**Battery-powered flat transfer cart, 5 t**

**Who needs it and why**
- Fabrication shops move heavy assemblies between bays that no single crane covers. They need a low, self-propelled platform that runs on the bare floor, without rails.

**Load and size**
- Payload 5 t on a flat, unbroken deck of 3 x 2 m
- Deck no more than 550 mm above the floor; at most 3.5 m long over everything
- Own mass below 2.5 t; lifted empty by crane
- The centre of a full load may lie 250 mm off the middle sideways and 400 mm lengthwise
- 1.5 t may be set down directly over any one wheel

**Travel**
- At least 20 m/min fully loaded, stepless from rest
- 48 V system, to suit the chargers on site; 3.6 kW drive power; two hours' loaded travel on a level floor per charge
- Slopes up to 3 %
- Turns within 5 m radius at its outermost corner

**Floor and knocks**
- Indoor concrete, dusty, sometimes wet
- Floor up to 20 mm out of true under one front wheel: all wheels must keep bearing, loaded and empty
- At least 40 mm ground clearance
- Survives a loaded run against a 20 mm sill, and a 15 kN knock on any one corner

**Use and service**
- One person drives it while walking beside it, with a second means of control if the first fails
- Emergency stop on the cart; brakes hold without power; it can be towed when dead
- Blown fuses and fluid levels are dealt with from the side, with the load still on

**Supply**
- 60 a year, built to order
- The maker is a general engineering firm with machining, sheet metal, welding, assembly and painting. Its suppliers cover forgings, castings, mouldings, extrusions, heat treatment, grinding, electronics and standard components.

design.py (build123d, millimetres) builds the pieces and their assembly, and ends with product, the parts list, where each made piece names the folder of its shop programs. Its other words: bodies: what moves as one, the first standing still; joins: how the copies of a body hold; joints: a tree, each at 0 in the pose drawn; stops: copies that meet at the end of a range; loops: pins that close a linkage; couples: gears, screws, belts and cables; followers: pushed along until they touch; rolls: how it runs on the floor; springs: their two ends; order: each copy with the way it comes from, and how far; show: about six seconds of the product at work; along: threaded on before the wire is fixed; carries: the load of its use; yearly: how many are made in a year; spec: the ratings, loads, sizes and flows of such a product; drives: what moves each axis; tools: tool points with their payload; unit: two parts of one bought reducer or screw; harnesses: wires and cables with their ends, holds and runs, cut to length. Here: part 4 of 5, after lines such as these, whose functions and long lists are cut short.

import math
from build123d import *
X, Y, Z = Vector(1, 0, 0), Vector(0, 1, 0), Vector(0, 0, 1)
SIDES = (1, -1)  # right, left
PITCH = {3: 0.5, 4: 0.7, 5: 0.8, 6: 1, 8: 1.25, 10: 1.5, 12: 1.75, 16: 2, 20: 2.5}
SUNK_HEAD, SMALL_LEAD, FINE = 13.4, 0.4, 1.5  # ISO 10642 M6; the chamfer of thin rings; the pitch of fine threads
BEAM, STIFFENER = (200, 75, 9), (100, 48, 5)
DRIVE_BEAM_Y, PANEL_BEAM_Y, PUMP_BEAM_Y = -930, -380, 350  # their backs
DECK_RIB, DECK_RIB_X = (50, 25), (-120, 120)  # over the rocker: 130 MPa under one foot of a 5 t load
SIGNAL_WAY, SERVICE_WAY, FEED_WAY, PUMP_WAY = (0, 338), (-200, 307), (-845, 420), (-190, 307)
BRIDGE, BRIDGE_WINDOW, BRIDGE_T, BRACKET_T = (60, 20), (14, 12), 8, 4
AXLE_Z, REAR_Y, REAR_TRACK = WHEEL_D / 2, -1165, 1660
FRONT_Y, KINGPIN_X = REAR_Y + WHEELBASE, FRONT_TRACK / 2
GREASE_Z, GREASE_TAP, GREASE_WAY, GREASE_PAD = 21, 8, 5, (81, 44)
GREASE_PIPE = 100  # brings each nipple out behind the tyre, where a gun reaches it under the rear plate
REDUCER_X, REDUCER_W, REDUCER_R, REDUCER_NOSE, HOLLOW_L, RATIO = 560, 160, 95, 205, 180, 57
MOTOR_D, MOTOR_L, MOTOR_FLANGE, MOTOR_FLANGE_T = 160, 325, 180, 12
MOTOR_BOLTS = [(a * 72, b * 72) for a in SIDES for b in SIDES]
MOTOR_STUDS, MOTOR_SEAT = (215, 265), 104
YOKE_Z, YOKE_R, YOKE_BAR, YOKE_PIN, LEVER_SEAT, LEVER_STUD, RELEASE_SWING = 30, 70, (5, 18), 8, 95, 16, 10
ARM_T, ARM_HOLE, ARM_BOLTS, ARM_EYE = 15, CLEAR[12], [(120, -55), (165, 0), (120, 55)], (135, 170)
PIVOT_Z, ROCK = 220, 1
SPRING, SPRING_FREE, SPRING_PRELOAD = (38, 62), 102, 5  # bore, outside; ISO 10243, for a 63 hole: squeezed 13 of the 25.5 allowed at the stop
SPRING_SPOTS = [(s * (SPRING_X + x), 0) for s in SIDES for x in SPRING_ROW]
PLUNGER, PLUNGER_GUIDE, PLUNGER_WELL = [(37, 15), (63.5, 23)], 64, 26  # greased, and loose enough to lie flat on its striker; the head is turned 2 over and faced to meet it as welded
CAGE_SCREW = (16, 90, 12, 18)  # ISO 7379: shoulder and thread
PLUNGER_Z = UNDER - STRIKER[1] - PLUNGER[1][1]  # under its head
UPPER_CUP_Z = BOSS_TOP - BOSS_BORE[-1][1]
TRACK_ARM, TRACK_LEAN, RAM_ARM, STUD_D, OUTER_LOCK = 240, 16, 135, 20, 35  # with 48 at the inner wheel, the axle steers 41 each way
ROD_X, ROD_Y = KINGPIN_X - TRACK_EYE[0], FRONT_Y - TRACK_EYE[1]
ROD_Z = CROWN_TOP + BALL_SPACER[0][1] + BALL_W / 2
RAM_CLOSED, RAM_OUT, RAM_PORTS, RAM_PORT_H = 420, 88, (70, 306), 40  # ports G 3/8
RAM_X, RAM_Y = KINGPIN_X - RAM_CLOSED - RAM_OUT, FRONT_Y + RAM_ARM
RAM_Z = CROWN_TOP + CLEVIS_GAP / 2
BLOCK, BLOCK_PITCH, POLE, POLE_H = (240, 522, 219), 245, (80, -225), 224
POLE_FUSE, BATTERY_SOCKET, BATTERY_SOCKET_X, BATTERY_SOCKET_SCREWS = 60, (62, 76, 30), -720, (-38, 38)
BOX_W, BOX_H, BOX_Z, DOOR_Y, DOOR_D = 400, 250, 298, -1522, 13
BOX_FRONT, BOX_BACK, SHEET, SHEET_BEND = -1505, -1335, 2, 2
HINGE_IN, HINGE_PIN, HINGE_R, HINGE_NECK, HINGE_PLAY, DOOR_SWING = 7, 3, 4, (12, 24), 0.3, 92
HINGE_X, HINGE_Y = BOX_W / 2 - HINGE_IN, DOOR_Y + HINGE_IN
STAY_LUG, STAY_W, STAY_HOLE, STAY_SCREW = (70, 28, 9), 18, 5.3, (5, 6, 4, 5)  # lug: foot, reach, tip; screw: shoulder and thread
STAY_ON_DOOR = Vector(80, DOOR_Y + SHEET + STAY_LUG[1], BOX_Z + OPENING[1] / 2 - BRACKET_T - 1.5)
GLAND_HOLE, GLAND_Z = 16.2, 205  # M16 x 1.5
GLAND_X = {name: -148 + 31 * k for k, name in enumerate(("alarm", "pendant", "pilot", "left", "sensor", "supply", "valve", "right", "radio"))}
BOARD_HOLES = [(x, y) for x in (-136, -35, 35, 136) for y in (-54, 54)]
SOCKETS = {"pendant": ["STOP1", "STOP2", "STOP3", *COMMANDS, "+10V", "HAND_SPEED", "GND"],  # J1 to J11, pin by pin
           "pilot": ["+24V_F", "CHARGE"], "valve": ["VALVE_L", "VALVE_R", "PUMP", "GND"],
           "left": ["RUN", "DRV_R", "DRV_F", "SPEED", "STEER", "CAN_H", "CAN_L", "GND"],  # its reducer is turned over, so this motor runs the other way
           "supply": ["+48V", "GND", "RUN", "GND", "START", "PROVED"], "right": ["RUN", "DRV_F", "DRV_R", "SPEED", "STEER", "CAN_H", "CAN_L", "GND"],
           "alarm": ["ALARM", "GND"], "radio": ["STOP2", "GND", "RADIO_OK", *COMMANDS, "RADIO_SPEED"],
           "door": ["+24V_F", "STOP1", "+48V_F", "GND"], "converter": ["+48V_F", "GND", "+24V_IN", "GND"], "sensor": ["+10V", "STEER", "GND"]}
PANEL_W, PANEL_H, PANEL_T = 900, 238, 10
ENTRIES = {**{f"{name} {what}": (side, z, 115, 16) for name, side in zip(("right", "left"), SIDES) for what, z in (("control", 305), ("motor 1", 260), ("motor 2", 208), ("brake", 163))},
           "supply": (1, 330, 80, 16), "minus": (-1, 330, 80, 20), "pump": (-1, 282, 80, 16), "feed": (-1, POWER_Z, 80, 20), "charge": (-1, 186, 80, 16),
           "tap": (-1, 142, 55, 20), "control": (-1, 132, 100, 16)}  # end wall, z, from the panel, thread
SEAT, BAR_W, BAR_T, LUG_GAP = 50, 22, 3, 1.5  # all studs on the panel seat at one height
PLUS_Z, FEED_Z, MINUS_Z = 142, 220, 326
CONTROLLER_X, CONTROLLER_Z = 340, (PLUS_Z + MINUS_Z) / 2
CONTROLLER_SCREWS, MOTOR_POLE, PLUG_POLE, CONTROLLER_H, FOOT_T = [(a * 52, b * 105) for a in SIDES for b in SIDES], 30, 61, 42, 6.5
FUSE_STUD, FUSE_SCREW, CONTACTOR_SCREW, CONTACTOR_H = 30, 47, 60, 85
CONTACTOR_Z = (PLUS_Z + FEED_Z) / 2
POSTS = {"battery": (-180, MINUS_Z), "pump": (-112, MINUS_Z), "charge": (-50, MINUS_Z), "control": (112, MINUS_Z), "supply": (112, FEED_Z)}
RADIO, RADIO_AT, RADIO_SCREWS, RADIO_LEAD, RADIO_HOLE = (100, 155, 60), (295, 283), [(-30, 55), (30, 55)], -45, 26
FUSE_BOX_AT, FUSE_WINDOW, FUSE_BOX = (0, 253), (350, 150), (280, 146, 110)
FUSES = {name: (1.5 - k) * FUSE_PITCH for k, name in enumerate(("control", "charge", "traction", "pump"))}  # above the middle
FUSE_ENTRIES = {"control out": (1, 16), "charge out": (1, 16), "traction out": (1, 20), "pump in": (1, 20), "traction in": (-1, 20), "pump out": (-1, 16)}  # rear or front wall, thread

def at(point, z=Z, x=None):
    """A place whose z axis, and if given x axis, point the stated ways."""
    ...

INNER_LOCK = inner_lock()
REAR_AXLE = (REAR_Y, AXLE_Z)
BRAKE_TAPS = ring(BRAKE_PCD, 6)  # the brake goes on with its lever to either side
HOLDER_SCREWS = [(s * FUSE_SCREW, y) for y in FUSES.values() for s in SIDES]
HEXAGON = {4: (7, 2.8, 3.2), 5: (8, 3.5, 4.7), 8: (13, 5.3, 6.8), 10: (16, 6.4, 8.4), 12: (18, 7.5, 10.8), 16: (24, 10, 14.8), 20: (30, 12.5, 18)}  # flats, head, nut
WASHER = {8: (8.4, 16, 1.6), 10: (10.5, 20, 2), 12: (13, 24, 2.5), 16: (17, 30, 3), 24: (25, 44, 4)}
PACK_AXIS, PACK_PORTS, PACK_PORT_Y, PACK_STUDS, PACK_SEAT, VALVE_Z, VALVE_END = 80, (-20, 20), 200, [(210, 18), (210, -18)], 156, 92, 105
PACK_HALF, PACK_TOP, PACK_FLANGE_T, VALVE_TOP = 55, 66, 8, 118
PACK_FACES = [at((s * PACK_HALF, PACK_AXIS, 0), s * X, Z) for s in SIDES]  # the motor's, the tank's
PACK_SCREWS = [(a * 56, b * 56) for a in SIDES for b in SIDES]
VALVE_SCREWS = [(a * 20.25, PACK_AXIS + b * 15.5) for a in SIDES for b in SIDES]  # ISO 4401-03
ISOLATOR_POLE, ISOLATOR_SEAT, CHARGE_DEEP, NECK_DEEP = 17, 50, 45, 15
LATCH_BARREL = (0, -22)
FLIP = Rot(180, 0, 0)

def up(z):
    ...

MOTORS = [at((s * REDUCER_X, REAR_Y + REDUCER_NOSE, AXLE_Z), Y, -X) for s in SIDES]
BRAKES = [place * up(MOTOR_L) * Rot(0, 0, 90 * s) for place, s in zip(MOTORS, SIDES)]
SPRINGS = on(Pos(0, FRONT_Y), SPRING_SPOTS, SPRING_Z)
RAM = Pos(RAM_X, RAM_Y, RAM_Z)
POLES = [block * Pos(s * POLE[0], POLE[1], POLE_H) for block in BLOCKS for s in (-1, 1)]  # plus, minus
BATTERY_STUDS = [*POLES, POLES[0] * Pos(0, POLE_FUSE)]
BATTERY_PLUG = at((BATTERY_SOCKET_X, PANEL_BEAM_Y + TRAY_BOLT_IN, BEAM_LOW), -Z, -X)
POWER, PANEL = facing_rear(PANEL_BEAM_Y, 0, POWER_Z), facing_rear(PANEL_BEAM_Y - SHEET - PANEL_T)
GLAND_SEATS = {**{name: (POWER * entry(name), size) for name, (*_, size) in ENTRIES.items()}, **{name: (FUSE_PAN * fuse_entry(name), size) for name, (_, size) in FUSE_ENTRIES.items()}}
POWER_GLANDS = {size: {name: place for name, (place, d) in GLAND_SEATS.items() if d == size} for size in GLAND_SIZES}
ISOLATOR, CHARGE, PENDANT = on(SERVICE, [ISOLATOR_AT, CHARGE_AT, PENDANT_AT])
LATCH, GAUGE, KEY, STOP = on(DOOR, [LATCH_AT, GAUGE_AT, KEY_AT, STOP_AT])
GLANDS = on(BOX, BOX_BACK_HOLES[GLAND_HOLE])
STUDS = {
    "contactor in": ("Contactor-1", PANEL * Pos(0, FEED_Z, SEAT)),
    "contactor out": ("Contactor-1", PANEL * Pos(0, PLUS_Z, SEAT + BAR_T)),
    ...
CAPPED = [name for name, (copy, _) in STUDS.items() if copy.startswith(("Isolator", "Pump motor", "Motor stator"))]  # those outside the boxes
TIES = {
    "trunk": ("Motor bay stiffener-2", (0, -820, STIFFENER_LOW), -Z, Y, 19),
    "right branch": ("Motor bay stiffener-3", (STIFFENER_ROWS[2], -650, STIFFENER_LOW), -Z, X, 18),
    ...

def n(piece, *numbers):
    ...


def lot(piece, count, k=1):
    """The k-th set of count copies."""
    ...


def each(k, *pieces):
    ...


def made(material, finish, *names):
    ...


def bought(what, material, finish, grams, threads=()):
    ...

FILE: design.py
def thread(male, d, z0, z1, spots=((0, 0),), pitch=None, place=Location(), hand="right"):
    return [{"male": male, "d": d, "pitch": pitch or PITCH[d], "hand": hand, "from": (place * Pos(x, y, z0)).position, "to": (place * Pos(x, y, z1)).position} for x, y in spots]


def stud_threads(seat, spots=((0, 0),), place=Location()):
    return thread(True, 8, seat, seat + 15, spots, place=place)


S235, S355, C45, DC01, RACE = "mild steel S235", "structural steel S355", "steel C45", "steel DC01", "bearing steel 100Cr6"
YELLOW, GREY, CREAM, BLUE = "#f7b825 paint", "#505154 paint", "#dfdcc9 paint", "#2a5c9a paint"
REDUCER = f"helical-bevel reducer {RATIO}:1, hollow shaft 50, 1000 N m"
MOTOR = "permanent-magnet DC motor 48 V 1800 W, 1500 rpm, 45 A"
BRAKE = "spring-applied brake 16 N m, 24 V 30 W, bore 20, lockable hand release with monitoring switch"
TYRE = "polyurethane press-on tyre 300 x 150 on a steel band for a 250 rim, 93 Shore A, 2800 kg"
BONDED_BUSH = "bonded rubber-metal torque arm bush 40 x 70 x 60"
CYLINDER = "double-acting hydraulic steering cylinder, bore 50, rod 25, stroke 200, 210 bar, spherical eyes 25, built-in stroke potentiometer"
POWER_PACK = "hydraulic power pack 48 V 800 W, 2.4 l/min, relief 175 bar, port relief 100 bar, 24 V start relay and 4/3 valve, pilot checks"
STOP_BUTTON = "mushroom emergency stop switch for a 22 mm hole, latching, one NC block, 6 A"
KEY_SWITCH = "off-on key switch for a 22 mm hole, with key, one NO block, 6 A"
FLUSH_LATCH = "flush cabinet latch 92 x 28 with quarter-turn cam"
BATTERY_SWITCH = "battery isolator switch 48 V 200 A"
GAUGE_UNIT = "battery gauge 48 V, LCD, 62 x 34"
PU_BUFFER = "polyurethane crane buffer 105 x 100, stud M16"
ROLLER_BEARING, BALL_BEARING = "spherical roller bearing 22212, 60 x 110 x 28", "ball bearing 6310-2RS C3, 50 x 110 x 27"
LOWER_TAPER, UPPER_TAPER = "tapered roller bearing 30212 to GB/T 297, 60 x 110 x 23.75", "tapered roller bearing 30210 to GB/T 297, 50 x 90 x 21.75"
FUSE_THREADS = stud_threads(SEAT, [(s * FUSE_STUD, 0) for s in SIDES])

PIECES = {
    **made(S235, YELLOW, "Deck", "Rear plate", "Front plate", "Edge channel"),
    **made(S235, GREY, "Side plate", "Left side plate", "Cheek", "Drive beam", "Panel beam", "Pump beam", "Axle beam", "Box bearer", "Motor bay stiffener", "Middle stiffener",
           "Pump bay stiffener", "Lifting lug", "Axle plate", "Axle cap", "Pivot lug", "Rocker stop", "Buffer gusset", "Tie bridge", "Service bracket", "Receiver bracket",
           "Alarm bracket", "Deck rib", "Striker", "Front lug gusset", "Rear lug gusset", "Tray pad", "Torque pin", "Torque arm", "Torque arm boss", "Kingpin cap"),
    **made(S235, "red paint", "Release handle"),
    **made(S355, GREY, "Rocker web", "Rocker top flange", "Rocker belly flange", "Pivot tube", "Kingpin boss", "Steering stop", "Cylinder bracket",
           "Spring seat", "Clevis block", "Clevis cheek", "Right crown", "Left crown", "Fork leg", "Tie rod"),
    **made(S355, "steel", "Kingpin"),
    **made(S235, "black paint", "Tray rail", "Tray floor", "Tray end", "Tray hanger", "Clamp bar", "Clamp spacer"),
    **made(S235, "zinc steel", "Keeper", "Hub spacer", "Fork spacer", "Door stay", "Lid pillar"),
    **made(C45, GREY, "Bearing cover"),
    **made(C45, "steel", "Shaft sleeve", "Rocker pin", "Front axle"),
    **made(C45, "zinc steel", "Spring plunger"),
    **made("alloy steel 42CrMo4", "steel", "Drive shaft", "Cylinder pin"),
    **made("alloy steel 42CrMo4", "zinc steel", "Shaft retainer", "Ball spacer"),
    **made("cast steel", GREY, "Drive wheel core", "Front wheel core"),
    **made("ductile iron", GREY, "Bearing housing"),
    **made("phosphor bronze", "bronze", "Pivot bush"),
    **made("aluminium 5052-H32", "aluminium", "Power panel"),
    **made("copper", "copper", "Plus busbar", "Minus busbar", "Feed busbar"),
    **made(DC01, CREAM, "Box", "Door", "Power box", "Power lid"),
    **made(S235, CREAM, "Box front", "Hinge lug", "Stay lug"),
    **made(DC01, GREY, "Fuse box"),
    **made(S235, GREY, "Fuse box flange", "Fuse box cover"),
    **made("rubber EPDM", "black rubber", "Cover gasket"),
    **made(DC01, "steel", "Locating ring", "Pivot shim"),
    **made("FR4", "green plastic", "Relay board"),

    **{name: {"bought": size} for name, size in {
        "Buffer washer": "ISO7089 M16", "Buffer nut": "ISO7040 M16", "Cover screw": "ISO4762 M6x20", "Housing bolt": "ISO4762 M16x50",
        "Retainer bolt": "ISO4017 M16x45", "Motor bolt": "ISO4762 M10x25", "Brake screw": "ISO4762 M6x60", "Torque arm bolt": "ISO4017 M12x30",
        "Keeper bolt": "ISO4017 M10x25", "Kingpin cap screw": "ISO7380 M6x12", "Right jam nut": "ISO4035 M20x1.5",
        "Linkage nut": "ISO7040 M20", "Cylinder washer": "ISO7089 M24", "Pack bolt": "ISO4017 M8x20", "Pack screw": "ISO4762 M6x20", "Valve screw": "ISO4762 M5x60",
        "Tray washer": "ISO7089 M12", "Tray bolt": "ISO4017 M12x30",
        "Clamp bolt": "ISO4017 M10x220", "Clamp nut": "ISO7040 M10", "Panel bolt": "ISO4017 M8x25",
        "Pillar screw": "ISO10642 M6x20", "Lid screw": "ISO7380 M6x12", "Battery socket screw": "ISO4762 M6x16",
        "Controller screw": "ISO4762 M6x16", "Switchgear screw": "ISO4762 M5x16", "Box shim": "ISO7089 M8",
        "Fuse box screw": "ISO7380 M6x16", "Holder screw": "ISO4762 M5x16", "Holder nut": "ISO7040 M5",
        "Socket screw": "ISO7045 M4x16", "Small nut": "ISO10511 M4", "Receiver screw": "ISO4762 M5x12", "Hinge pin": "ISO2338 3x8",
        "Box bolt": "ISO4017 M8x20", "Box nut": "ISO7040 M8", "Standoff": "STANDOFF M3x10", "Board screw": "ISO7045 M3x6", "Rail screw": "ISO7045 M4x10"}.items()},
    "Axle cap screw": {"bought": "ISO10642 M6x30", "finish": GREY},
    **{f"{name} nut": bought("hexagon nut M8 with captive conical spring washer", "steel", "zinc steel", 7, thread(False, 8, 0, WASHER[8][2] + HEXAGON[8][2])) for name in ("Pole", "Busbar", "Lug")},
    "Rod end bolt": bought("hexagon bolt M20 x 90 with plain shank, class 10.9", "steel, class 10.9", "zinc steel", 290, thread(True, 20, -44, -90)),
    "Retainer washer": bought("wedge-locking washer pair M16, 17 x 25.4 x 3.4", "steel", "zinc steel", 7),
    "Stay screw": bought("socket shoulder screw, shoulder 5 x 6, thread M4", "alloy steel 12.9", "blackened steel", 3.1, thread(True, 4, 0, -STAY_SCREW[3])),
    "Clamp pad": bought("self-adhesive sponge strip 30 x 8, 960 long", "foam", "black rubber", 35),
    "Terminal cap": bought("push-on insulating cap for M8 terminals", "rubber EPDM", "black rubber", 2),
    **{f"{name} tyre": bought(TYRE, "TPU", "#b5482c rubber", 2950) for name in ("Drive", "Front")},  # a laden front wheel carries 1900 kg
    "Tyre band": bought(TYRE, S355, GREY, 5400),
    "Rocker spring": bought(f"die spring ISO 10243, extra heavy, 63 x {SPRING_FREE}, bore 38, 700 N/mm, ends ground", "spring steel", "yellow paint", 1050),
    "Cage screw": bought("shoulder screw 16 x 90, M12, ISO 7379, 12.9", "alloy steel 12.9", "blackened steel", 187, thread(True, CAGE_SCREW[2], 0, -CAGE_SCREW[3])),
    "Cage shim": bought("shim ring 17 x 24 x 2, steel, DIN 988", "steel", "steel", 3.5),
    "Grommet": {**bought("rubber grommet for a 40 mm hole, 40 x 32, 9 mm panel", "rubber EPDM", "black rubber", 11), "flexible": True},
    "Hose grommet": {**bought("rubber grommet for a 50 mm hole, 50 x 42, 15 mm panel", "rubber EPDM", "black rubber", 18), "flexible": True},
    "Buffer": bought(PU_BUFFER, "TPU", "#f0402f plastic", 480),
    "Buffer stud": bought(PU_BUFFER, S235, "zinc steel", 180, thread(True, 16, -35, 0)),
    "Wheel key": bought("parallel key DIN6885 A 18 x 11 x 70, steel C45", C45, "bright steel", 103),
    "Reducer key": bought("parallel key DIN6885 A 14 x 9 x 100, steel C45", C45, "bright steel", 96),
    "Drive bearing outer ring": bought(ROLLER_BEARING, RACE, "ground steel", 450),
    "Drive bearing inner ring": bought(ROLLER_BEARING, RACE, "ground steel", 700),
    "Shaft seal": bought("rotary shaft seal 70 x 90 x 10, type A, nbr", "rubber NBR", "black rubber", 55),
    "Grease nipple": bought("straight grease nipple M6 to JB/T 7940.1", "zinc steel", "zinc steel", 3, thread(True, 6, -5.5, 0)),
    "Grease pipe": bought("grease nipple extension M6, 100 long", "steel", "zinc steel", 63, thread(True, 6, -5.5, 0) + thread(False, 6, GREASE_PIPE, GREASE_PIPE - GREASE_TAP)),
    "Reducer case": bought(REDUCER, "cast iron", "#2e3033 paint", 27000, thread(False, 12, REDUCER_W / 2, REDUCER_W / 2 - 20, ARM_BOLTS) + thread(False, 10, 0, -18, MOTOR_BOLTS, place=at((REDUCER_NOSE, 0, 0), X, Y))),
    "Reducer output": bought(REDUCER, "case-hardening steel 16MnCr5", "ground steel", 7500),
    "Reducer input": bought(REDUCER, "case-hardening steel 16MnCr5", "ground steel", 1500),
    "Motor stator": bought(MOTOR, "steel", "black paint", 17000, thread(False, 6, MOTOR_L, MOTOR_L - 16, BRAKE_TAPS) + stud_threads(MOTOR_SEAT, [(z, 0) for z in MOTOR_STUDS], at((0, 0, 0), Y, Z))),
    "Motor rotor": bought(MOTOR, "steel", "copper", 10000),
    "Brake body": bought(BRAKE, S235, "zinc steel", 2500),
    "Brake lever": bought(BRAKE, S235, "zinc steel", 210, thread(True, 10, LEVER_SEAT, LEVER_SEAT + LEVER_STUD, place=at((0, 0, YOKE_Z), Y))),
    "Brake disc": bought(BRAKE, "steel hub, aluminium disc with linings", "black linings", 255),
    "Torque bush shell": bought(BONDED_BUSH, "steel", "steel", 250),
    "Torque arm bush": bought(BONDED_BUSH, "rubber NR", "black rubber", 115),
    "Torque bush core": bought(BONDED_BUSH, "steel", "steel", 190),
    "Kingpin seal": bought("rotary shaft seal 80 x 110 x 10, type A, nbr", "rubber NBR", "black rubber", 85),
    "Lower bearing outer ring": bought(LOWER_TAPER, RACE, "ground steel", 290),
    "Lower bearing inner ring": bought(LOWER_TAPER, RACE, "ground steel", 590),
    "Upper bearing outer ring": bought(UPPER_TAPER, RACE, "ground steel", 178),
    "Upper bearing inner ring": bought(UPPER_TAPER, RACE, "ground steel", 362),
    "Kingpin nut": bought("self-locking slotted shaft nut GUK M50x1.5", "steel", "zinc steel", 160, thread(False, 50, 0, 14, pitch=FINE)),
    "Wheel bearing outer ring": bought(BALL_BEARING, RACE, "ground steel", 470),
    "Wheel bearing inner ring": bought(BALL_BEARING, RACE, "ground steel", 610),
    **{f"{hand.capitalize()} rod end{part}": bought(f"spherical rod end, bore 20, {hand}-hand shank M20 x 1.5", "steel", finish, grams, threads)
       for hand in ("right", "left") for part, finish, grams, threads in (("", "zinc steel", 246, thread(True, 20, 78, 31, pitch=FINE, place=at((0, 0, 0), X), hand=hand)), (" ball", "chrome", 94, ()))},
    "Left jam nut": bought("thin hexagon nut M20 x 1.5, left-hand", "steel", "zinc steel", 36, thread(False, 20, 0, 10, pitch=FINE, hand="left")),
    "Circlip": {**bought("shaft circlip DIN 471 25 x 1.2, groove 23.9 x 1.3", "spring steel", "blackened spring steel", 1.8), "flexible": True},
    "Cylinder barrel": bought(CYLINDER, "steel", "black paint", 3900, thread(False, 16.7, RAM_PORT_H, RAM_PORT_H - 12, [(x, 0) for x in RAM_PORTS], 1.337, at((0, 0, 0), Y, X))),
    "Cylinder rod": bought(CYLINDER, "steel, hard chromed", "chrome", 2100),
    "Cylinder ball": bought(CYLINDER, RACE, "ground steel", 125),
    "Hose elbow": bought("hydraulic elbow G 3/8 with DN6 swivel hose end", "steel", "zinc steel", 150, thread(True, 16.7, -10, 0, pitch=1.337)),
    "Pump block": bought(POWER_PACK, "aluminium", "aluminium", 6500, thread(False, 5, PACK_TOP, PACK_TOP - 12, VALVE_SCREWS) + [t for face in PACK_FACES for t in thread(False, 6, 0, -16, PACK_SCREWS, place=face)]),
    "Pump motor": bought(POWER_PACK, "steel", "black paint", 7000, stud_threads(PACK_SEAT, PACK_STUDS, at((0, 0, 0), Y, X))),
    "Oil tank": bought(POWER_PACK, "HDPE", "#e8e4d4 plastic", 2700),
    "Steering valve": bought(POWER_PACK, "steel", BLUE, 2000),
    "Battery": bought("sealed lead-acid battery 12 V 200 Ah, 522 x 240 x 219", "lead and ABS", "#2f7d3a plastic", 60000, stud_threads(POLE_H, [(s * POLE[0], POLE[1]) for s in SIDES])),
    "Motor controller": bought("four-quadrant DC motor controller 48 V 100 A, soft start, 24 V brake output, steering angle input, torque sharing over CAN", "aluminium", "black plastic", 1700,
                               stud_threads(SEAT, [(0, s * z) for s in SIDES for z in (MOTOR_POLE, MINUS_Z - CONTROLLER_Z)])),
    **{f"{name} fuse": bought(f"bolt-down fuse {amps} A 80 V in its holder", "bakelite", "black plastic", 160, FUSE_THREADS) for name, amps in (("Charge", 40), ("Control", 7.5), ("Traction", 125), ("Pump", 40))},
    "Main fuse": bought("battery terminal fuse 200 A 80 V on its pole bar", "copper and bakelite", "black plastic", 70, stud_threads(0, [(0, POLE_FUSE)])),
    "Battery socket": bought("battery connector SB175, fixed half with mounting flange and 50 mm2 leads", "PC", "#2a5c9a plastic", 260),
    "Precharge resistor": bought("aluminium-clad resistor 68 ohm 60 W with leads", "aluminium", "aluminium", 120),
    "Lid seal": bought("self-adhesive sponge seal strip 12 x 6", "foam", "black rubber", 25),
    "Power gland": bought("nylon cable gland M20 x 1.5, one- or two-hole seal, cables of 6 to 13 mm", "PA6", "light grey plastic", 11, thread(True, 20, 0, -8, pitch=FINE)),
    "Contactor": bought("DC contactor 48 V 150 A, coil 24 V 12 W, with mirror contact", "bakelite", "dark grey plastic", 640, stud_threads(SEAT, [(0, s * (FEED_Z - CONTACTOR_Z)) for s in SIDES])),
    "Terminal post": bought("insulated terminal post M8, 50 high", "bakelite", "#9c2a1c plastic", 70, stud_threads(SEAT) + thread(True, 8, 0, 0.5 - PANEL_T)),
    "Isolator": bought(BATTERY_SWITCH, "PA6-GF30", "black plastic", 260, thread(True, 25, 0, 14, pitch=FINE) + stud_threads(ISOLATOR_SEAT, [(s * ISOLATOR_POLE, 0) for s in SIDES], FLIP)),
    "Isolator knob": bought(BATTERY_SWITCH, "PA6", "red plastic", 15),
    "Isolator nut": bought(BATTERY_SWITCH, "PA6-GF30", "black plastic", 5, thread(False, 25, 0, 6, pitch=FINE)),
    "Charge socket": bought("panel charging socket 80 A with two pilot contacts and leads", "PA6-GF30", "black plastic", 210),
    "Pendant socket": bought("M12 12-pin panel socket with lead, M16x1.5", "brass", "nickel", 25, thread(True, 16, 0, -NECK_DEEP, pitch=FINE) + thread(False, 12, 14, 5, pitch=1)),
    "Bridging plug": bought("M12 12-pin bridging plug, pins 1 and 2 linked", "PA6", "black plastic", 14, thread(True, 12, 6, 14, pitch=1)),
    "Radio receiver": bought("industrial radio remote receiver 24 V 4 W, stop relay, six command relays, 0-10 V speed output", "PA6-GF30", "#1e8fe0 plastic", 600, thread(False, 5, 0, 12, RADIO_SCREWS)),
    "Alarm": bought("sound and light alarm 24 V 3 W, stem M20x1.5", "PC", "red plastic", 150, thread(True, 20, 0, -NECK_DEEP, pitch=FINE)),
    **{name: bought("hex lock nut M20x1.5, 24 across flats, 3 high", "brass", "nickel", 5, thread(False, 20, 0, 3, pitch=FINE)) for name in ("Alarm nut", "Power gland nut")},
    "Cable gland": bought("nylon cable gland M16 x 1.5 for cables of 4.5 to 10 mm", "PA6", "light grey plastic", 7, thread(True, 16, 0, -8, pitch=FINE)),
    "Lock nut": bought("hex lock nut M16x1.5, 19 across flats, 2.8 high", "brass", "nickel", 3, thread(False, 16, 0, 2.8, pitch=FINE)),
    "Mounting rail": bought("top-hat rail TS 35 x 7.5, 54 long", "steel", "zinc steel", 19),
    "Converter": bought("rail-mounted DC/DC converter 48 V to 24 V 120 W, 32 x 125 x 102", "aluminium", "aluminium", 510),
    "Tie mount": bought("self-adhesive cable tie mount 20 x 20", "PA6", "white plastic", 1),
    "Door seal": bought("self-adhesive hollow D-section door seal", "rubber EPDM", "black rubber", 45),
    "Battery gauge": bought(GAUGE_UNIT, "ABS", "#2b2e2c plastic", 30),
    "Gauge clip": bought(GAUGE_UNIT, "ABS", "black plastic", 4),
    **{f"{name} {part}": bought(unit, "PA6", finish, grams, threads) for name, unit in (("Stop button", STOP_BUTTON), ("Key switch", KEY_SWITCH))
       for part, finish, grams, threads in (("collar", "black plastic", 13, thread(True, 22, -0.5, -8, pitch=FINE)), ("nut", "grey plastic", 3, thread(False, 22, 0, 5, pitch=FINE)), ("contacts", "grey plastic", 18, ()))},
    "Stop button head": bought(STOP_BUTTON, "PA6", "#f0483c plastic", 14),
    "Key switch lock": bought(KEY_SWITCH, "zinc", "chrome", 24),
    **{f"Latch {part}": bought(FLUSH_LATCH, "zinc", "chrome", grams) for part, grams in (("housing", 110), ("clip", 25), ("barrel", 20), ("cam", 14))},
}

# ---------------------------------------------------------------- links and joints

WHEELS = list(enumerate(zip(("right", "left"), SIDES), 1))
CROWNS = {1: "Right crown-1", 2: "Left crown-1"}
SIDE_PLATES = {1: "Side plate-1", 2: "Left side plate-1"}
BRIDGES = {f"Tie bridge-{k}": tie for k, tie in enumerate(TIES.values(), 1)}
TRAY_BRIDGES = [copy for copy, tie in BRIDGES.items() if tie[0] == "Clamp bar-2"]
STIFFENERS = {("Drive beam-1", "Panel beam-1"): lot("Motor bay stiffener", 3), ("Panel beam-1", "Pump beam-1"): lot("Middle stiffener", 3),
              ("Pump beam-1", "Axle beam-1"): lot("Pump bay stiffener", 2) + lot("Rear lug gusset", 2)}
BEAMS = ["Drive beam-1", "Panel beam-1", "Pump beam-1", "Axle beam-1", "Axle beam-2"]
ROCKER_PLATES = ["Rocker web-1", "Rocker web-2", "Rocker top flange-1", "Rocker belly flange-1"]
LUG_NUTS = {name: f"Lug nut-{k}" for k, name in enumerate(STUDS, 1)}

BODIES = {
    "frame": ["Deck-1"],
    "rocker": [*ROCKER_PLATES, "Pivot tube-1", "Cylinder bracket-1", *lot("Kingpin cap screw", 8), *n("Grease nipple", 5, 6, 7), *lot("Rocker spring", len(SPRINGS)), *lot("Cage screw", len(SPRINGS)),
               *[copy for k in (1, 2) for copy in each(k, "Pivot bush", "Spring seat", "Steering stop", "Kingpin boss", "Kingpin cap", "Kingpin seal", "Lower bearing outer ring", "Upper bearing outer ring")]],
    **{f"plunger {k}": each(k, "Spring plunger", "Cage shim") for k, _ in enumerate(SPRINGS, 1)},
    "tie rod": each(1, "Tie rod", "Right rod end", "Left rod end", "Right jam nut", "Left jam nut"),
    "cylinder barrel": ["Cylinder barrel-1", *lot("Hose elbow", 2)],
    "cylinder rod": ["Cylinder rod-1"],
    "door": [*each(1, "Door", "Door seal", "Battery gauge", "Gauge clip", "Stop button collar", "Stop button nut", "Stop button contacts",
                   "Key switch collar", "Key switch nut", "Key switch contacts", "Latch housing", "Latch clip", "Stay lug", "Stay screw"), "Tie mount-2"],
    "door stay": ["Door stay-1"],
    "latch": ["Latch barrel-1", "Latch cam-1"],
    "stop button": ["Stop button head-1"],
    "key": ["Key switch lock-1"],
    "isolator knob": ["Isolator knob-1"],
}
for k, (name, side) in WHEELS:
    BODIES[f"{name} drive wheel"] = [*each(k, "Drive wheel core", "Drive tyre", "Tyre band", "Drive shaft", "Wheel key", "Reducer key", "Reducer output"),
                                     *[copy for piece in ("Drive bearing inner ring", "Shaft sleeve", "Shaft retainer", "Retainer washer", "Retainer bolt") for copy in lot(piece, 2, k)]]
    BODIES[f"{name} rotor"] = each(k, "Motor rotor", "Reducer input", "Brake disc")
    BODIES[f"{name} release"] = each(k, "Brake lever", "Release handle")
    BODIES[f"{name} fork"] = [CROWNS[k], f"{name.capitalize()} rod end ball-1",
                              *each(k, "Kingpin", "Kingpin nut", "Lower bearing inner ring", "Upper bearing inner ring", "Front axle", "Keeper", "Hub spacer", "Ball spacer", "Rod end bolt", "Linkage nut"),
                              *[copy for piece in ("Fork leg", "Keeper bolt", "Fork spacer", "Wheel bearing inner ring") for copy in lot(piece, 2, k)]]
    BODIES[f"{name} front wheel"] = [*each(k, "Front wheel core", "Front tyre"), f"Tyre band-{k + 2}", *lot("Wheel bearing outer ring", 2, k)]
for k, body in enumerate(("right fork", "rocker"), 1):
    BODIES[body] += [*each(k, "Clevis block", "Clevis cheek", "Cylinder pin", "Cylinder ball", "Circlip"), *lot("Cylinder washer", 2, k)]


def joined(how, these, those):
    return [[a, b, how] for a in these for b in those]


# Welds are MAG fillets; those of boxes, door and lid, their corners included, are TIG. Screws in tapped holes go in with threadlocker.
JOINS = [
    *joined("weld", [*BEAMS, "Deck-1", "Rear plate-1", "Front plate-1"], SIDE_PLATES.values()), ["Service bracket-1", SIDE_PLATES[2], "weld"], ["Lifting lug-5", "Front plate-1", "weld"],
    *joined("weld", [*BEAMS, *each(1, "Rear plate", "Front plate", "Alarm bracket", "Receiver bracket")], ["Deck-1"]),
    *joined("weld", lot("Deck rib", len(DECK_RIB_X)) + lot("Striker", 2), ["Deck-1", *lot("Axle beam", 2)]),
    *[join for beams, stiffeners in STIFFENERS.items() for join in joined("weld", stiffeners, [*beams, "Deck-1"])],
    *joined("weld", lot("Rear lug gusset", 2), ["Pivot lug-1"]), *joined("weld", lot("Front lug gusset", 2), ["Pivot lug-2", "Axle beam-2", "Front plate-1", "Deck-1"]),
    *joined("weld", lot("Cheek", 2) + lot("Box bearer", 2), ["Drive beam-1", "Rear plate-1", "Deck-1"]),
    *joined("weld", lot("Tray pad", 3), ["Panel beam-1"]), *joined("weld", lot("Tray pad", 3, 2), ["Pump beam-1"]),
    *[[copy, tie[0], "weld"] for copy, tie in BRIDGES.items()],
    *joined("weld", lot("Rocker web", 2), [*ROCKER_PLATES[2:], "Pivot tube-1", *lot("Spring seat", 2)]), *joined("weld", lot("Kingpin boss", 2), ROCKER_PLATES),
    *joined("weld", lot("Steering stop", 2), ["Rocker belly flange-1"]), ["Cylinder bracket-1", "Rocker web-2", "weld"],
    *joined("press", lot("Pivot bush", 2), ["Pivot tube-1"]),
    *joined("weld", lot("Tray rail", 2), [*lot("Tray end", 2), "Tray floor-1"]),
    ["Clevis block-1", "Right crown-1", "weld"], ["Clevis block-2", "Cylinder bracket-1", "weld"], ["Lid seal-1", "Power lid-1", "glue"], ["Fuse box-1", "Fuse box flange-1", "weld"],
    *[[f"Terminal cap-{k}", nut, "press"] for k, nut in enumerate(lot("Pole nut", len(BATTERY_STUDS)) + [LUG_NUTS[name] for name in CAPPED], 1)],
    *joined("weld", lot("Buffer gusset", 2), ["Axle beam-2", "Front plate-1", "Deck-1"]), ["Stay lug-1", "Door-1", "weld"],
    *joined("weld", ["Box-1", *lot("Hinge lug", 2), "Stay lug-2"], ["Box front-1"]), *joined("press", lot("Standoff", len(BOARD_HOLES)), ["Box-1"]),
    ["Converter-1", "Mounting rail-1", "snap"], *[[f"{name} contacts-1", f"{name} collar-1", "snap"] for name in ("Stop button", "Key switch")],
    ["Tie mount-1", "Box-1", "glue"], ["Tie mount-2", "Door-1", "glue"], ["Door seal-1", "Door-1", "glue"],
    *[[*each(k, "Shaft seal", "Bearing cover"), "press"] for k in (1, 2, 3, 4)],
]
for k in (1, 2):
    JOINS += [
        *joined("weld", [f"Edge channel-{k}"], [SIDE_PLATES[k], "Deck-1"]), *joined("weld", [*lot("Lifting lug", 2, k), f"Axle plate-{k}"], [SIDE_PLATES[k]]),
        *joined("weld", [f"Pivot lug-{k}"], [f"Axle beam-{k}", "Deck-1"]), *joined("weld", [f"Rocker stop-{k}"], ["Deck-1", *lot("Axle beam", 2)]), [*each(k, "Torque pin", "Cheek"), "weld"],
        [*each(k, "Tyre band", "Drive wheel core"), "press"], [f"Tyre band-{k + 2}", f"Front wheel core-{k}", "press"],
        [f"Shaft seal-{k + 4}", f"Bearing housing-{2 * k}", "press"], [*each(k, "Clevis cheek", "Clevis block"), "weld"],
        [*each(k, "Torque arm boss", "Torque arm"), "weld"], [*each(k, "Torque bush shell", "Torque arm boss"), "press"],
        *joined("weld", [f"Kingpin-{k}", *lot("Fork leg", 2, k)], [CROWNS[k]]),
        *joined("press", each(k, "Lower bearing outer ring", "Upper bearing outer ring", "Kingpin seal"), [f"Kingpin boss-{k}"]),
        *joined("press", lot("Wheel bearing outer ring", 2, k), [f"Front wheel core-{k}"]),
        *joined("weld", lot("Tray hanger", 3, k), [f"Tray rail-{k}"]), [*each(k, "Clamp pad", "Clamp bar"), "glue"], [*each(k, "Hinge pin", "Hinge lug"), "press"],
    ]


def hinge(name, base, moves, point, axis, **more):
    return {"name": name, "type": "hinge", "on": base, "moves": moves, "at": point, "axis": axis, **more}


def plunger_travel(x):
    """How far its striker pushes a plunger in as the rocker tilts to the stop."""
    return math.ceil((abs(x) + PLUNGER[1][0] / 2) * math.tan(math.radians(ROCK)))


def ram_travel(steer):
    """How far the cylinder's rod moves out as the right fork turns left by steer."""
    turn = math.radians(steer)
    return math.hypot(KINGPIN_X - RAM_X - RAM_ARM * math.sin(turn), RAM_ARM * (1 - math.cos(turn))) - (KINGPIN_X - RAM_X)


JOINTS = [
    hinge("rocker tilt", "frame", "rocker", (0, FRONT_Y, PIVOT_Z), Y, range=[-ROCK, ROCK], holds_by="load"),  # the floor sets it, through both front wheels
    *[{"name": f"plunger {k}", "type": "slide", "on": "rocker", "moves": f"plunger {k}", "at": (x, FRONT_Y, PLUNGER_Z), "axis": Z, "range": [-plunger_travel(x), 0]} for k, (x, _) in enumerate(SPRING_SPOTS, 1)],
    hinge("steer", "rocker", "right fork", (KINGPIN_X, FRONT_Y, UPPER_CUP_Z), Z, range=[-INNER_LOCK, OUTER_LOCK]),
    hinge("left kingpin", "rocker", "left fork", (-KINGPIN_X, FRONT_Y, UPPER_CUP_Z), Z, range=[-OUTER_LOCK, INNER_LOCK]),
    hinge("rod end", "right fork", "tie rod", (ROD_X, ROD_Y, ROD_Z), Z),
    hinge("cylinder swing", "rocker", "cylinder barrel", RAM.position, Z),
    {"name": "cylinder stroke", "type": "slide", "on": "cylinder barrel", "moves": "cylinder rod", "at": (KINGPIN_X, RAM_Y, RAM_Z), "axis": X, "range": [ram_travel(OUTER_LOCK), ram_travel(-INNER_LOCK)]},
    hinge("door", "frame", "door", (HINGE_X, HINGE_Y, BOX_Z), Z, range=[0, DOOR_SWING], after={"latch": 90}, holds_by="hand"),
    hinge("stay swing", "door", "door stay", STAY_ON_DOOR - BRACKET_T / 2 * Z, Z),
    hinge("latch", "door", "latch", (LATCH * Pos(*LATCH_BARREL)).position, -Y, range=[0, 90], holds_by=["Latch barrel-1", "Latch housing-1"]),
    hinge("key", "door", "key", KEY.position, Y, range=[0, 90]),
    {"name": "stop button", "type": "slide", "on": "door", "moves": "stop button", "at": STOP.position, "axis": Y, "range": [0, 5]},
    hinge("isolator", "frame", "isolator knob", ISOLATOR.position, -X, range=[0, 90]),
]
for k, (name, side) in WHEELS:
    JOINTS += [hinge(f"{name} drive", "frame", f"{name} drive wheel", (side * REAR_TRACK / 2, *REAR_AXLE), -X),
               hinge(f"{name} rotor", "frame", f"{name} rotor", MOTORS[k - 1].position, Y),
               hinge(f"{name} brake release", "frame", f"{name} release", (BRAKES[k - 1] * up(YOKE_Z)).position, side * Z, range=[0, RELEASE_SWING], holds_by=each(k, "Brake lever", "Brake body")),
               hinge(f"{name} front wheel", f"{name} fork", f"{name} front wheel", (side * KINGPIN_X, FRONT_Y, AXLE_Z), -X)]

# ---------------------------------------------------------------- order of assembly


def put(what, way=None, travel=30):
    return {"put": [what] if isinstance(what, str) else what, **({"from": way, "travel": travel} if way else {})}


def one_by_one(what, way, travel=30):
    return [put(copy, way, travel) for copy in what]


def led(what, *path):
    return {**put(what), "path": path}


def group(name, *steps):
    return {"group": name, "steps": list(steps)}


def housing_steps(j, inward, behind, before=(), outside=()):
    """A housing is loaded with its bearing, seals and cover on the bench."""
    return [group(f"cover {j}", put(f"Bearing cover-{j}"), put(f"Shaft seal-{j}", -inward)),
            group(f"housing {j}", put(f"Bearing housing-{j}"), put(behind, inward, 60), put(each(j, "Drive bearing outer ring", "Drive bearing inner ring"), inward, 40),
                  *one_by_one(before, inward), put(f"@cover {j}", inward), put(lot("Cover screw", 4, j), inward), *one_by_one(each(j, "Grease pipe", "Grease nipple"), -Y),
                  *one_by_one(outside, -inward))]


def drive_steps(k, side):
    """The wheel is raised between side plate and cheek, and its shaft slides through from the middle of the cart."""
    inward, outer, inner = -side * X, 2 * k - 1, 2 * k
    return [
        *housing_steps(outer, inward, f"Locating ring-{outer}", [f"Locating ring-{inner}"], [f"Shaft retainer-{outer}"]),
        led(f"@housing {outer}", 40 * inward, -300 * Z), led(lot("Housing bolt", 4, outer), 75 * inward, -300 * Z), put(f"Shaft sleeve-{outer}", inward),
        group(f"drive wheel {k}", put(f"Drive wheel core-{k}"), put(each(k, "Drive tyre", "Tyre band"), inward, 160)), led(f"@drive wheel {k}", 32 * inward, -320 * Z),
        group(f"shaft {k}", put(f"Drive shaft-{k}"), put(f"Wheel key-{k}", Y)), led(f"@shaft {k}", 300 * inward, -300 * Z),
        *housing_steps(inner, inward, f"Shaft seal-{k + 4}"), led(f"@housing {inner}", 270 * inward, -300 * Z),
        led(lot("Housing bolt", 4, inner), 75 * inward, -300 * Z), put(f"Shaft sleeve-{inner}", inward, 220), put(f"Reducer key-{k}", Y),
        group(f"torque arm {k}", put(f"Torque arm-{k}"), put(f"Torque arm boss-{k}", inward, 50), put(each(k, "Torque bush shell", "Torque arm bush", "Torque bush core"), inward, 70)),
        group(f"gearmotor {k}", put(each(k, "Reducer case", "Reducer output", "Reducer input")), put(each(k, "Motor stator", "Motor rotor"), Y, 70), put(lot("Motor bolt", 4, k), Y),
              put(each(k, "Brake body", "Brake disc", "Brake lever"), Y), put(lot("Brake screw", 3, k), Y, 70), put(f"Release handle-{k}", -inward),
              put(f"@torque arm {k}", -inward), put(lot("Torque arm bolt", 3, k), -inward, 40)),
        led(f"@gearmotor {k}", 210 * inward, -400 * Z),
        put(f"Shaft retainer-{inner}", inward), *[step for j, way in ((inner, inward), (outer, -inward)) for step in one_by_one(each(j, "Retainer washer", "Retainer bolt"), way, 70)]]


def fork_steps(k, side):
    inward = -side * X
    return [
        group(f"front wheel {k}", put(f"Front wheel core-{k}"), put([f"Front tyre-{k}", f"Tyre band-{k + 2}"], inward, 160),
              put(each(2 * k - 1, "Wheel bearing outer ring", "Wheel bearing inner ring"), -inward, 40), put(f"Hub spacer-{k}", inward, 130),
              put(each(2 * k, "Wheel bearing outer ring", "Wheel bearing inner ring"), inward, 40), put(f"Fork spacer-{2 * k - 1}", -inward), put(f"Fork spacer-{2 * k}", inward)),
        group(f"fork {k}", put(CROWNS[k]), put(f"Kingpin-{k}", Z), put(lot("Fork leg", 2, k), -Z), *one_by_one(each(1, "Clevis block", "Clevis cheek") * (side > 0), Z), put(f"@front wheel {k}", -Z, 220),
              put(f"Front axle-{k}", inward, 250), led(f"Keeper-{k}", 10 * Z, 40 * inward), put(lot("Keeper bolt", 2, k), inward))]


def onto_stud(copy, name):
    place = STUDS[name][1]
    if name in FUSE_ENTRIES:
        return put(copy, -X, FUSE_BOX[2])
    if name not in CAPPED:
        return led(copy, -120 * Y, -400 * Z)
    return led(copy, 18 * Z, -0.25 * place.position.X * X, -350 * Z) if name.startswith("motor") else put(copy, place.z_axis.direction, 18)


def gland_copies(name):
    """A gland of the power box or the fuse box, and its nut."""
    size = GLAND_SEATS[name][1]
    k = list(POWER_GLANDS[size]).index(name) + 1
    return each(len(GLAND_X) + k, "Cable gland", "Lock nut") if size == 16 else each(k, "Power gland", "Power gland nut")


def gland_steps(table, outward):
    """Wall by wall, the glands from outside and their nuts from inside."""
    return [put([gland_copies(name)[j] for name in table if table[name][0] == side], way * side * outward, 15) for side in SIDES for j, way in enumerate(SIDES)]


SWUNG = [copy for body in ("door", "latch", "key", "stop button") for copy in BODIES[body]]
# The frame is welded upside down, and stands on trestles for all that goes in from below; the steps leave it on its wheels' level
FRAME_STEPS = [
    put("Side plate-1"), put("Drive beam-1", -X), *[step for (_, beam), stiffeners in STIFFENERS.items() for step in (put(stiffeners, Y, 100), put(beam, Y, 100))],
    put("Axle beam-2", -X), put(SIDE_PLATES[2], -X), put(lot("Cheek", 2) + lot("Box bearer", 2), -Y),
    put(lot("Pivot lug", 2), -Z, 320), put(lot("Rocker stop", 2) + lot("Striker", 2) + lot("Deck rib", len(DECK_RIB_X)), Z), put("Torque pin-1", -X), put("Torque pin-2", X), put(lot("Tray pad", 6), -Z),
    put(lot("Buffer gusset", 2) + lot("Front lug gusset", 2), Y, 100), put("Deck-1", Z), put("Rear plate-1", -Y), put("Front plate-1", Y), put("Lifting lug-5", Y),
    *[step for k, (_, side) in WHEELS for step in (put(f"Edge channel-{k}", side * X, 70), put([f"Axle plate-{k}", *lot("Lifting lug", 2, k)], side * X, 70))],
    put(["Alarm bracket-1", "Receiver bracket-1"], -Z, 400), put("Service bracket-1", -X),
    *[put([copy for copy, tie in BRIDGES.items() if tie[2] == way and copy not in TRAY_BRIDGES], way) for way in (-Z, X, -X, Y)],
    *[led(copy, 10 * Z, -math.copysign(100, foot[1]) * Y, -400 * Z) for copy, (_, foot, stands, *_) in BRIDGES.items() if stands == Z],
]
AXLE_STEPS = [
    *[step for k, (_, side) in WHEELS for step in fork_steps(k, side)],
    group("right rod end", put(["Right rod end-1", "Right rod end ball-1"]), put("Right jam nut-1", -X, 50)),
    group("left rod end", put(["Left rod end-1", "Left rod end ball-1"]), put("Left jam nut-1", X, 50)),
    group("tie rod", put("Tie rod-1"), put("@right rod end", X, 40), put("@left rod end", -X, 40)),
    group("front axle", put("Rocker top flange-1"), put(lot("Rocker web", 2), -Z), put(lot("Spring seat", 2), -Z, 150), put("Pivot tube-1", Y, 330), put("Rocker belly flange-1", -Z),
          put("Kingpin boss-1", X), put("Kingpin boss-2", -X),
          put("Cylinder bracket-1", Y), *one_by_one(each(2, "Clevis block", "Clevis cheek"), Z), put(lot("Steering stop", 2), -Z), put("Pivot bush-1", -Y, 70), put("Pivot bush-2", Y, 70),
          put(lot("Lower bearing outer ring", 2) + lot("Lower bearing inner ring", 2), -Z, 45), put(lot("Kingpin seal", 2), -Z),
          put(lot("Upper bearing outer ring", 2) + lot("Upper bearing inner ring", 2), Z, 45), put("@fork 1", -Z, 120), put("@fork 2", -Z, 120),
          put(lot("Kingpin nut", 2), Z), put(lot("Kingpin cap", 2), Z), put(lot("Kingpin cap screw", 8), Z), put(n("Grease nipple", 5, 6), -Y), put("Grease nipple-7", -Z),
          put(lot("Ball spacer", 2), Z), put("@tie rod", Z), put(lot("Rod end bolt", 2), Z, 100), *one_by_one(lot("Linkage nut", 2), -Z, 35),
          put(["Cylinder barrel-1", "Cylinder rod-1", *lot("Cylinder ball", 2)], Y, 80), put(lot("Cylinder washer", 4), Y, 70), put(lot("Cylinder pin", 2), Z, 100), put(lot("Circlip", 2), -Z),
          put(lot("Hose elbow", 2), Y), *[put(lot(piece, len(SPRINGS)), Z, 150) for piece in ("Rocker spring", "Spring plunger", "Cage shim", "Cage screw")]),
    put("@front axle", -Z, 450), put(lot("Pivot shim", 2), -Z, 150), put("Rocker pin-1", Y, 800), led("Keeper-3", -10 * Z, -40 * Y), put(lot("Keeper bolt", 2, 3), -Y),
    group("power pack", put("Pump block-1"), put("Pump motor-1", X), put("Oil tank-1", -X), put("Steering valve-1", Z),
          put(lot("Pack screw", 4), X, 220), put(lot("Pack screw", 4, 2), -X, 280), put(lot("Valve screw", 4), Z, 70)),
    put("Hose grommet-1", X), put("Hose grommet-2", -X), led("@power pack", 20 * Y, -350 * Z), led(lot("Pack bolt", 2), 230 * Y, -400 * Z),
]
ELECTRIC_STEPS = [
    put(lot("Grommet", 5), -Y), put(n("Grommet", 6, 7, 8), Y),
    group("fuse box", put("Fuse box-1"), put("Fuse box flange-1", -X), *gland_steps(FUSE_ENTRIES, -Y), put([f"{name.capitalize()} fuse-1" for name in FUSES], -X, 130),
          put(lot("Holder screw", len(HOLDER_SCREWS)), -X), put(lot("Holder nut", len(HOLDER_SCREWS)), X), put("Feed busbar-1", -X, 80), put(n("Busbar nut", 4, 5), -X)),
    put("@fuse box", -X, 150), put(lot("Fuse box screw", 4), -X),
    group("power panel", put("Power panel-1"), put([*lot("Motor controller", 2), *each(1, "Contactor", "Precharge resistor"), *lot("Terminal post", len(POSTS))], -Y),
          put(lot("Controller screw", 8) + lot("Switchgear screw", 4), -Y), put(each(1, "Plus busbar", "Minus busbar"), -Y, 50), put(lot("Busbar nut", 3), -Y),
          put(lot("Lid pillar", 4), -Y), put(lot("Pillar screw", 4), Y)),
    group("power box", put("Power box-1"), put("@power panel", -Y, 200), *gland_steps(ENTRIES, X)),
    led("@power box", -10 * Y, -450 * Z), led(lot("Panel bolt", 4), -185 * Y, -400 * Z), put("Battery socket-1", -Z), put(lot("Battery socket screw", 2), -Z),

    led(["Isolator-1", "Isolator knob-1"], 110 * X, -350 * Z), put(["Isolator nut-1", "Charge socket-1", "Pendant socket-1"], -X, 55), put(["Bridging plug-1", *lot("Socket screw", 2)], -X),
    put([f"Lock nut-{len(GLANDS) + len(POWER_GLANDS[16]) + 1}", *lot("Small nut", 2)], X, 90),
    group("box", put("Box-1"), put(lot("Standoff", len(BOARD_HOLES)), Y), put("Box front-1", -Y), put("Stay lug-2", -Y, 40), put(lot("Hinge lug", 2), -Y), put(lot("Cable gland", len(GLANDS)), Y), put(lot("Lock nut", len(GLANDS)), -Y),
          put("Mounting rail-1", -Y, 200), put(lot("Rail screw", 2), -Y), put(n("Small nut", 3, 4), Y), put("Converter-1", -Y, 200),
          put("Relay board-1", -Y, 200), put(lot("Board screw", len(BOARD_HOLES)), -Y), put("Tie mount-1", -Z)),
    put("@box", -Y, 220), put(lot("Box shim", 4), -Z, 400), *[step for k, (_, side) in WHEELS for step in (
        led(lot("Box bolt", 2, k), 170 * side * X, -450 * Z), led(lot("Box nut", 2, k), -45 * side * X, -20 * Z, -300 * Y))],
    led("Alarm-1", -17 * Y, -300 * Z), put("Alarm nut-1", Y), led("Radio receiver-1", -17 * Y, -300 * Z), put(lot("Receiver screw", 2), Y),
    *[onto_stud(copy, name) for name, copy in LUG_NUTS.items()], *[onto_stud(f"Terminal cap-{k}", name) for k, name in enumerate(CAPPED, len(BATTERY_STUDS) + 1)],
    group("power lid", put("Power lid-1"), put("Lid seal-1", Y)), led("@power lid", -20 * Y, -400 * Z), put(lot("Lid screw", 4), -Y),
    *one_by_one(each(1, "Cover gasket", "Fuse box cover"), -X), put(lot("Fuse box screw", 4, 2), -X),
    group("door", put("Door-1"), put("Stay lug-1", Y), put("Door seal-1", Y), put("Battery gauge-1", -Y), put(["Stop button collar-1", "Stop button head-1"], -Y), put(["Key switch collar-1", "Key switch lock-1"], -Y),
          put(["Latch housing-1", "Latch barrel-1"], -Y), put([*each(1, "Gauge clip", "Latch clip", "Stop button nut", "Key switch nut"), "Tie mount-2"], Y),
          put(each(1, "Stop button contacts", "Key switch contacts", "Latch cam"), Y), put("Door stay-1", Y, 50), led("Stay screw-1", -20 * Z, 60 * Y)),
    led("@door", 15 * X, -100 * Y), put("Hinge pin-1", Z, 10), put("Hinge pin-2", -Z, 10),
    {**led("Stay screw-2", -20 * Z, -90 * Y, -400 * Z), "aside": dict.fromkeys(SWUNG, -200 * Y)},  # the door is swung open on its pins for this
]
BATTERY_STEPS = [
    group("clamp 1", put("Clamp bar-1"), put("Clamp pad-1", -Z)), group("clamp 2", put("Clamp bar-2"), put(TRAY_BRIDGES, -Y), put("Clamp pad-2", -Z)),
    group("battery", put("Tray rail-1"), put(lot("Tray end", 2), Y), put("Tray rail-2", Y), put("Tray floor-1", Z, 60), put(lot("Tray hanger", 3), -Y), put(lot("Tray hanger", 3, 2), Y),
          put(lot("Battery", 4), Z, 200), put(lot("Clamp spacer", 4), Z), put("@clamp 1", Z), put("@clamp 2", Z), put(lot("Clamp bolt", 4), Z, 230), put(lot("Clamp nut", 4), -Z),
          put("Main fuse-1", Z), put(lot("Pole nut", len(BATTERY_STUDS)), Z), put(lot("Terminal cap", len(BATTERY_STUDS)), Z)),
    put("@battery", -Z, 360), put(lot("Tray washer", 6), -Z), put(lot("Tray bolt", 6), -Z, 40),
]
LAST_STEPS = [step for k, (_, side) in WHEELS for step in (
    put(f"Axle cap-{k}", side * X), put(lot("Axle cap screw", 2, k), side * X, 40),
    put(lot("Buffer", 2, k) + lot("Buffer stud", 2, k), -side * Y, 45), put(lot("Buffer washer", 2, k), side * Y), put(lot("Buffer nut", 2, k), side * Y))]


# ---------------------------------------------------------------- wiring and hoses

def lug(stud, out, tier=0):
    """A ring lug; those that follow a gland are crimped on after threading."""
    copy, place = STUDS[stud] if stud in STUDS else (f"Battery-{stud // 2 + 1}" if stud < len(POLES) else "Main fuse-1", BATTERY_STUDS[stud])
    return {"on": copy, "by": "ring M8", "at": (place * up(tier * LUG_GAP)).position, "out": out, "row": place.z_axis.direction, "fitted_in_place": stud in STUDS and stud not in CAPPED}


def outlet(copy, by, place, out, row=X, **more):
    return {"on": copy, "by": by, "at": place.position, "out": out, "row": row, **more}


def socket_lead(side):
    return outlet("Battery socket-1", "lead", BATTERY_PLUG * Pos(side * BATTERY_SOCKET[0] / 4, -BATTERY_SOCKET[1] / 2, BATTERY_SOCKET[2] / 2), -Y)


def header(name):
    return {"board": "Relay board-1", "ref": f"J{list(SOCKETS).index(name) + 1}", "fitted_in_place": name in GLAND_X, "keyed": "coding pins"}


def glands(*names):
    return {f"{name} gland": {"by": f"Cable gland-{list(GLAND_X).index(name) + 1}", "at": (GLAND_X[name], BOX_BACK + 12, GLAND_Z), "along": Y} for name in names}


def entries(*names):
    return {f"{name} entry": {"by": gland_copies(name)[0], "at": (GLAND_SEATS[name][0] * up(12)).position, "along": X if name in ENTRIES else Y} for name in names}


def fuse_lugs(*names):
    return {name: lug(name, -FUSE_ENTRIES[name][0] * Y) for name in names}


def over_panel(x, z, deep):
    return (PANEL * Pos(x, z, deep)).position


def ties(*starts):
    return {name: {"tie": f"Tie bridge-{k}", "at": Vector(foot) + stands * (BRIDGE[1] + d / 2), "along": along}
            for k, (name, (_, foot, stands, along, d)) in enumerate(TIES.items(), 1) if name.startswith(starts)}


def control_cable(name, kind, to):
    colours = ("white", "brown", "green", "yellow", "grey", "pink", "blue", "red", "black", "violet", "grey-pink", "red-blue")  # DIN 47100
    return {"kind": kind, "from": name, "to": to, "cores": [[net, str(k), str(k), colours[k - 1], AMPS.get(net, RETURN_AMPS.get(name, 0.2) if net == "GND" else 0.05)] for k, net in enumerate(SOCKETS[name], 1)]}


def lead(name, after, start, way, end, net, size, amps, **more):
    return {"name": name, "after": after, "ends": {"a": start, "b": end}, "runs": [["a", *way, "b"]], "wires": [[net, "a.1", "b.1", size, amps]], **more}


def spur(name, kind, end, *way):
    """A unit's own lead, through its gland to the board."""
    return {"name": f"{name.capitalize()} lead", "after": WIRED, "ends": {name: header(name), "unit": end}, "holds": glands(name),
            "runs": [[name, BOX_LOOP, f"{name} gland", *way, "unit"]], "cables": [control_cable(name, kind, "unit")]}


WIRED, BOX_LOOP, FUSE_TAIL, TRUNK, SERVICE_LEADS = "Receiver screw-2", 170, 115, ("left", "sensor", "supply", "valve", "right"), ("pendant", "pilot")
AMPS = {"+24V_F": 1, "STOP1": 1, "STOP2": 1, "STOP3": 0.8, "RADIO_OK": 0.8, "RUN": 0.5, "VALVE_L": 1.2, "VALVE_R": 1.2, "PUMP": 0.5, "ALARM": 0.15, "+48V": 2}
RETURN_AMPS = {"valve": 1.7, "supply": 2}

# Rails  48 V traction: four 12 V blocks in series, 200 A on the plus pole against a short in the leads, battery plug, isolator, feed busbar, fuse 125 A, contactor, plus busbar;
#        The feed busbar and the traction, charge, control and pump fuses are in the fuse box, behind its cover in the left side plate.
#        48 V charge: socket, fuse 40 A, feed busbar; 30 A.  48 V control: feed busbar, fuse 7.5 A for the cable, supply post, J5, F3 3.15 A behind the door; 2 A to the converter (J10) and the gauge (J9).
#        24 V control: converter 120 W, F1 4 A; 2.8 A.  Behind it F2, 1.6 A: stop chain, receiver and pilot; 1 A.  10 V from U3: speed knob and stroke sensor; 10 mA.  No rail is joined to the frame.
# Loads  Each motor, 45 A: its controller, two motor leads.  Each brake, 24 V 1.3 A, and its release switch, which bars travel: that controller, brake lead.
#        Controllers' enable and way: K1, K3 and K4, J4 and J6, control trunk.  Their speed, stepless from 0 to 25 m/min: the knob on pendant (J1) or transmitter (J8); RV1 trims the top.
#        Stroke sensor: J11, control trunk.  By it U1 stops the steering short of each lock, U2 runs it to straight ahead while CENTRE is held, and the controllers slow the inner wheel.
#        Contactor coil, 0.5 A: K1, J5, control trunk.  START passes its mirror contact, so a welded contactor bars the next start; so does K8, while any command is held.
#        Pump motor, 22 A: plus busbar, fuse 40 A, feed loom, its start relay.  Start relay and valve coils, 1.7 A: K7, which follows K1, then K5 and K6, J3, control trunk.
#        Alarm: J7.  Receiver: J8.  Each has its own lead.  Pendant socket: J1.  Charger's pilot contacts: J2.  Both by the service leads.
#        The bridging plug leads the stop chain to the receiver (pins 1, 2), which has no other supply; a pendant in its place leads it past the receiver (pins 1, 3), and a diode keeps that dead.
#        Key and stop button (J9, door loom) lie in series with K1: either drops the contactor and the steering's supply, and the springs close both brakes.
HARNESSES = [
    *[lead(f"Battery link {k}", "Main fuse-1", lug(2 * k - 1, Y), [150], lug(2 * k, Y), f"+{48 - 12 * k}V_LINK", "50 mm2 black flex", 90) for k in (1, 2, 3)],
    {"name": "Battery leads", "after": "Main fuse-1", "holds": ties("battery"),
     "ends": {"plus": lug(8, -X), "minus": lug(7, Y),
              "plug": outlet("Battery socket-1", "SB175 2", BATTERY_PLUG * Pos(0, BATTERY_SOCKET[1] / 2, BATTERY_SOCKET[2] / 2), Y, -X, after="Tray bolt-6")},
     "runs": [["plus", 325, "plug"], ["minus", 155, "battery 1", 355, "battery 2", 355, "battery 3", 460, (-560, -150, 335), "plug"]],
     "wires": [["B+", "plus.1", "plug.1", "50 mm2 red flex", 90], ["GND", "minus.1", "plug.2", "50 mm2 black flex", 90]]},
    lead("Main plus", WIRED, socket_lead(1), [235], lug("isolator 2", Z), "B+", "50 mm2 red flex", 90),
    {"name": "Feed loom", "after": WIRED,
     "ends": {"isolator": lug("isolator 1", Z), **fuse_lugs("traction in", "pump out"), "post": lug("pump post", -Z), "plus": lug("pump 1", X), "minus": lug("pump 2", X)},
     "holds": {**entries("traction in", "pump out", "pump"), **ties("feed", "pump"), "join": {"at": (FEED_WAY[0], PANEL_BEAM_Y - 35, FEED_WAY[1]), "along": Y},
               "fork": {"at": (-215, 450, 260), "along": (-0.6, 0.6, -0.5)}},
     "runs": [["isolator", 215, (-870, -480, 350), "join"], ["post", 400, over_panel(-290, 272, 80), "pump entry", 445, (-650, -500, 340), "join"],
              {"via": ["join", 255, (FEED_WAY[0], PANEL_BEAM_Y + BEAM[2], FEED_WAY[1]), "feed 1", 255, "feed 2"], "cover": "ties"},
              ["feed 2", 385, (-850, 240, 330), "traction in entry", FUSE_TAIL, "traction in"], ["feed 2", 410, "pump 1"], ["pump out", FUSE_TAIL, "pump out entry", 345, (-800, 255, 270), "pump 1"],
              {"via": ["pump 1", 325, "pump 2", 280, (PUMP_WAY[0], PUMP_BEAM_Y, PUMP_WAY[1]), "fork"], "cover": "braid"}, ["fork", 175, "plus"], ["fork", 190, "minus"]],
     "wires": [["FEED", "isolator.1", "traction in.1", "50 mm2 red flex", 90], ["PUMP+", "pump out.1", "plus.1", "10 mm2 red flex", 22], ["GND", "post.1", "minus.1", "10 mm2 black flex", 22]]},
    {"name": "Fused loom", "after": WIRED,
     "ends": {**fuse_lugs("control out", "traction out", "pump in"), "post": lug("supply post", -Z), "contactor": lug("contactor in", 2 * Z - X), "bar": lug("plus bar", -X)},
     "holds": {**entries("control out", "traction out", "pump in", "control", "feed", "tap"), **ties("fused"), "fan": {"at": (-680, -470, 195), "along": X}},
     "runs": [*[[name, FUSE_TAIL, f"{name} entry", 225, "fused"] for name in ("control out", "traction out", "pump in")], {"via": ["fused", 210, "fan"], "cover": "ties"},
              ["fan", 235, "control entry", 645, over_panel(0, 135, 100), "post"], ["fan", 225, "feed entry", 495, over_panel(-200, 245, 80), "contactor"], ["fan", 230, "tap entry", 120, "bar"]],
     "wires": [["+48V", "control out.1", "post.1", "10 mm2 red flex", 2], ["TRACTION+", "traction out.1", "contactor.1", "50 mm2 red flex", 90], ["PLUS", "bar.1", "pump in.1", "50 mm2 red flex", 22]]},
    lead("Main minus", WIRED, socket_lead(-1), [310, "minus entry", 280, over_panel(-CONTROLLER_X, 338, 90)], lug("battery post", -X), "GND", "50 mm2 black flex", 90, holds=entries("minus")),
    {"name": "Charge leads", "after": WIRED, "holds": {**entries("charge", "charge out"), **ties("charge")},
     "ends": {"fuse": lug("charge out", -Y), "post": lug("charge post", -Z), "socket": outlet("Charge socket-1", "lead", CHARGE * Pos(0, -4, -CHARGE_DEEP), X, Y, pitch=36)},
     "runs": [["socket", 275, (-840, -500, 236), "charge", 205, "charge out entry", FUSE_TAIL, "fuse"],
              ["socket", 470, (-680, -520, 200), "charge entry", 485, over_panel(-280, 215, 105), over_panel(-120, 255, 105), "post"]],
     "wires": [["CHARGE+", "socket.1", "fuse.1", "10 mm2 red flex", 30], ["GND", "socket.2", "post.1", "10 mm2 black flex", 30]]},
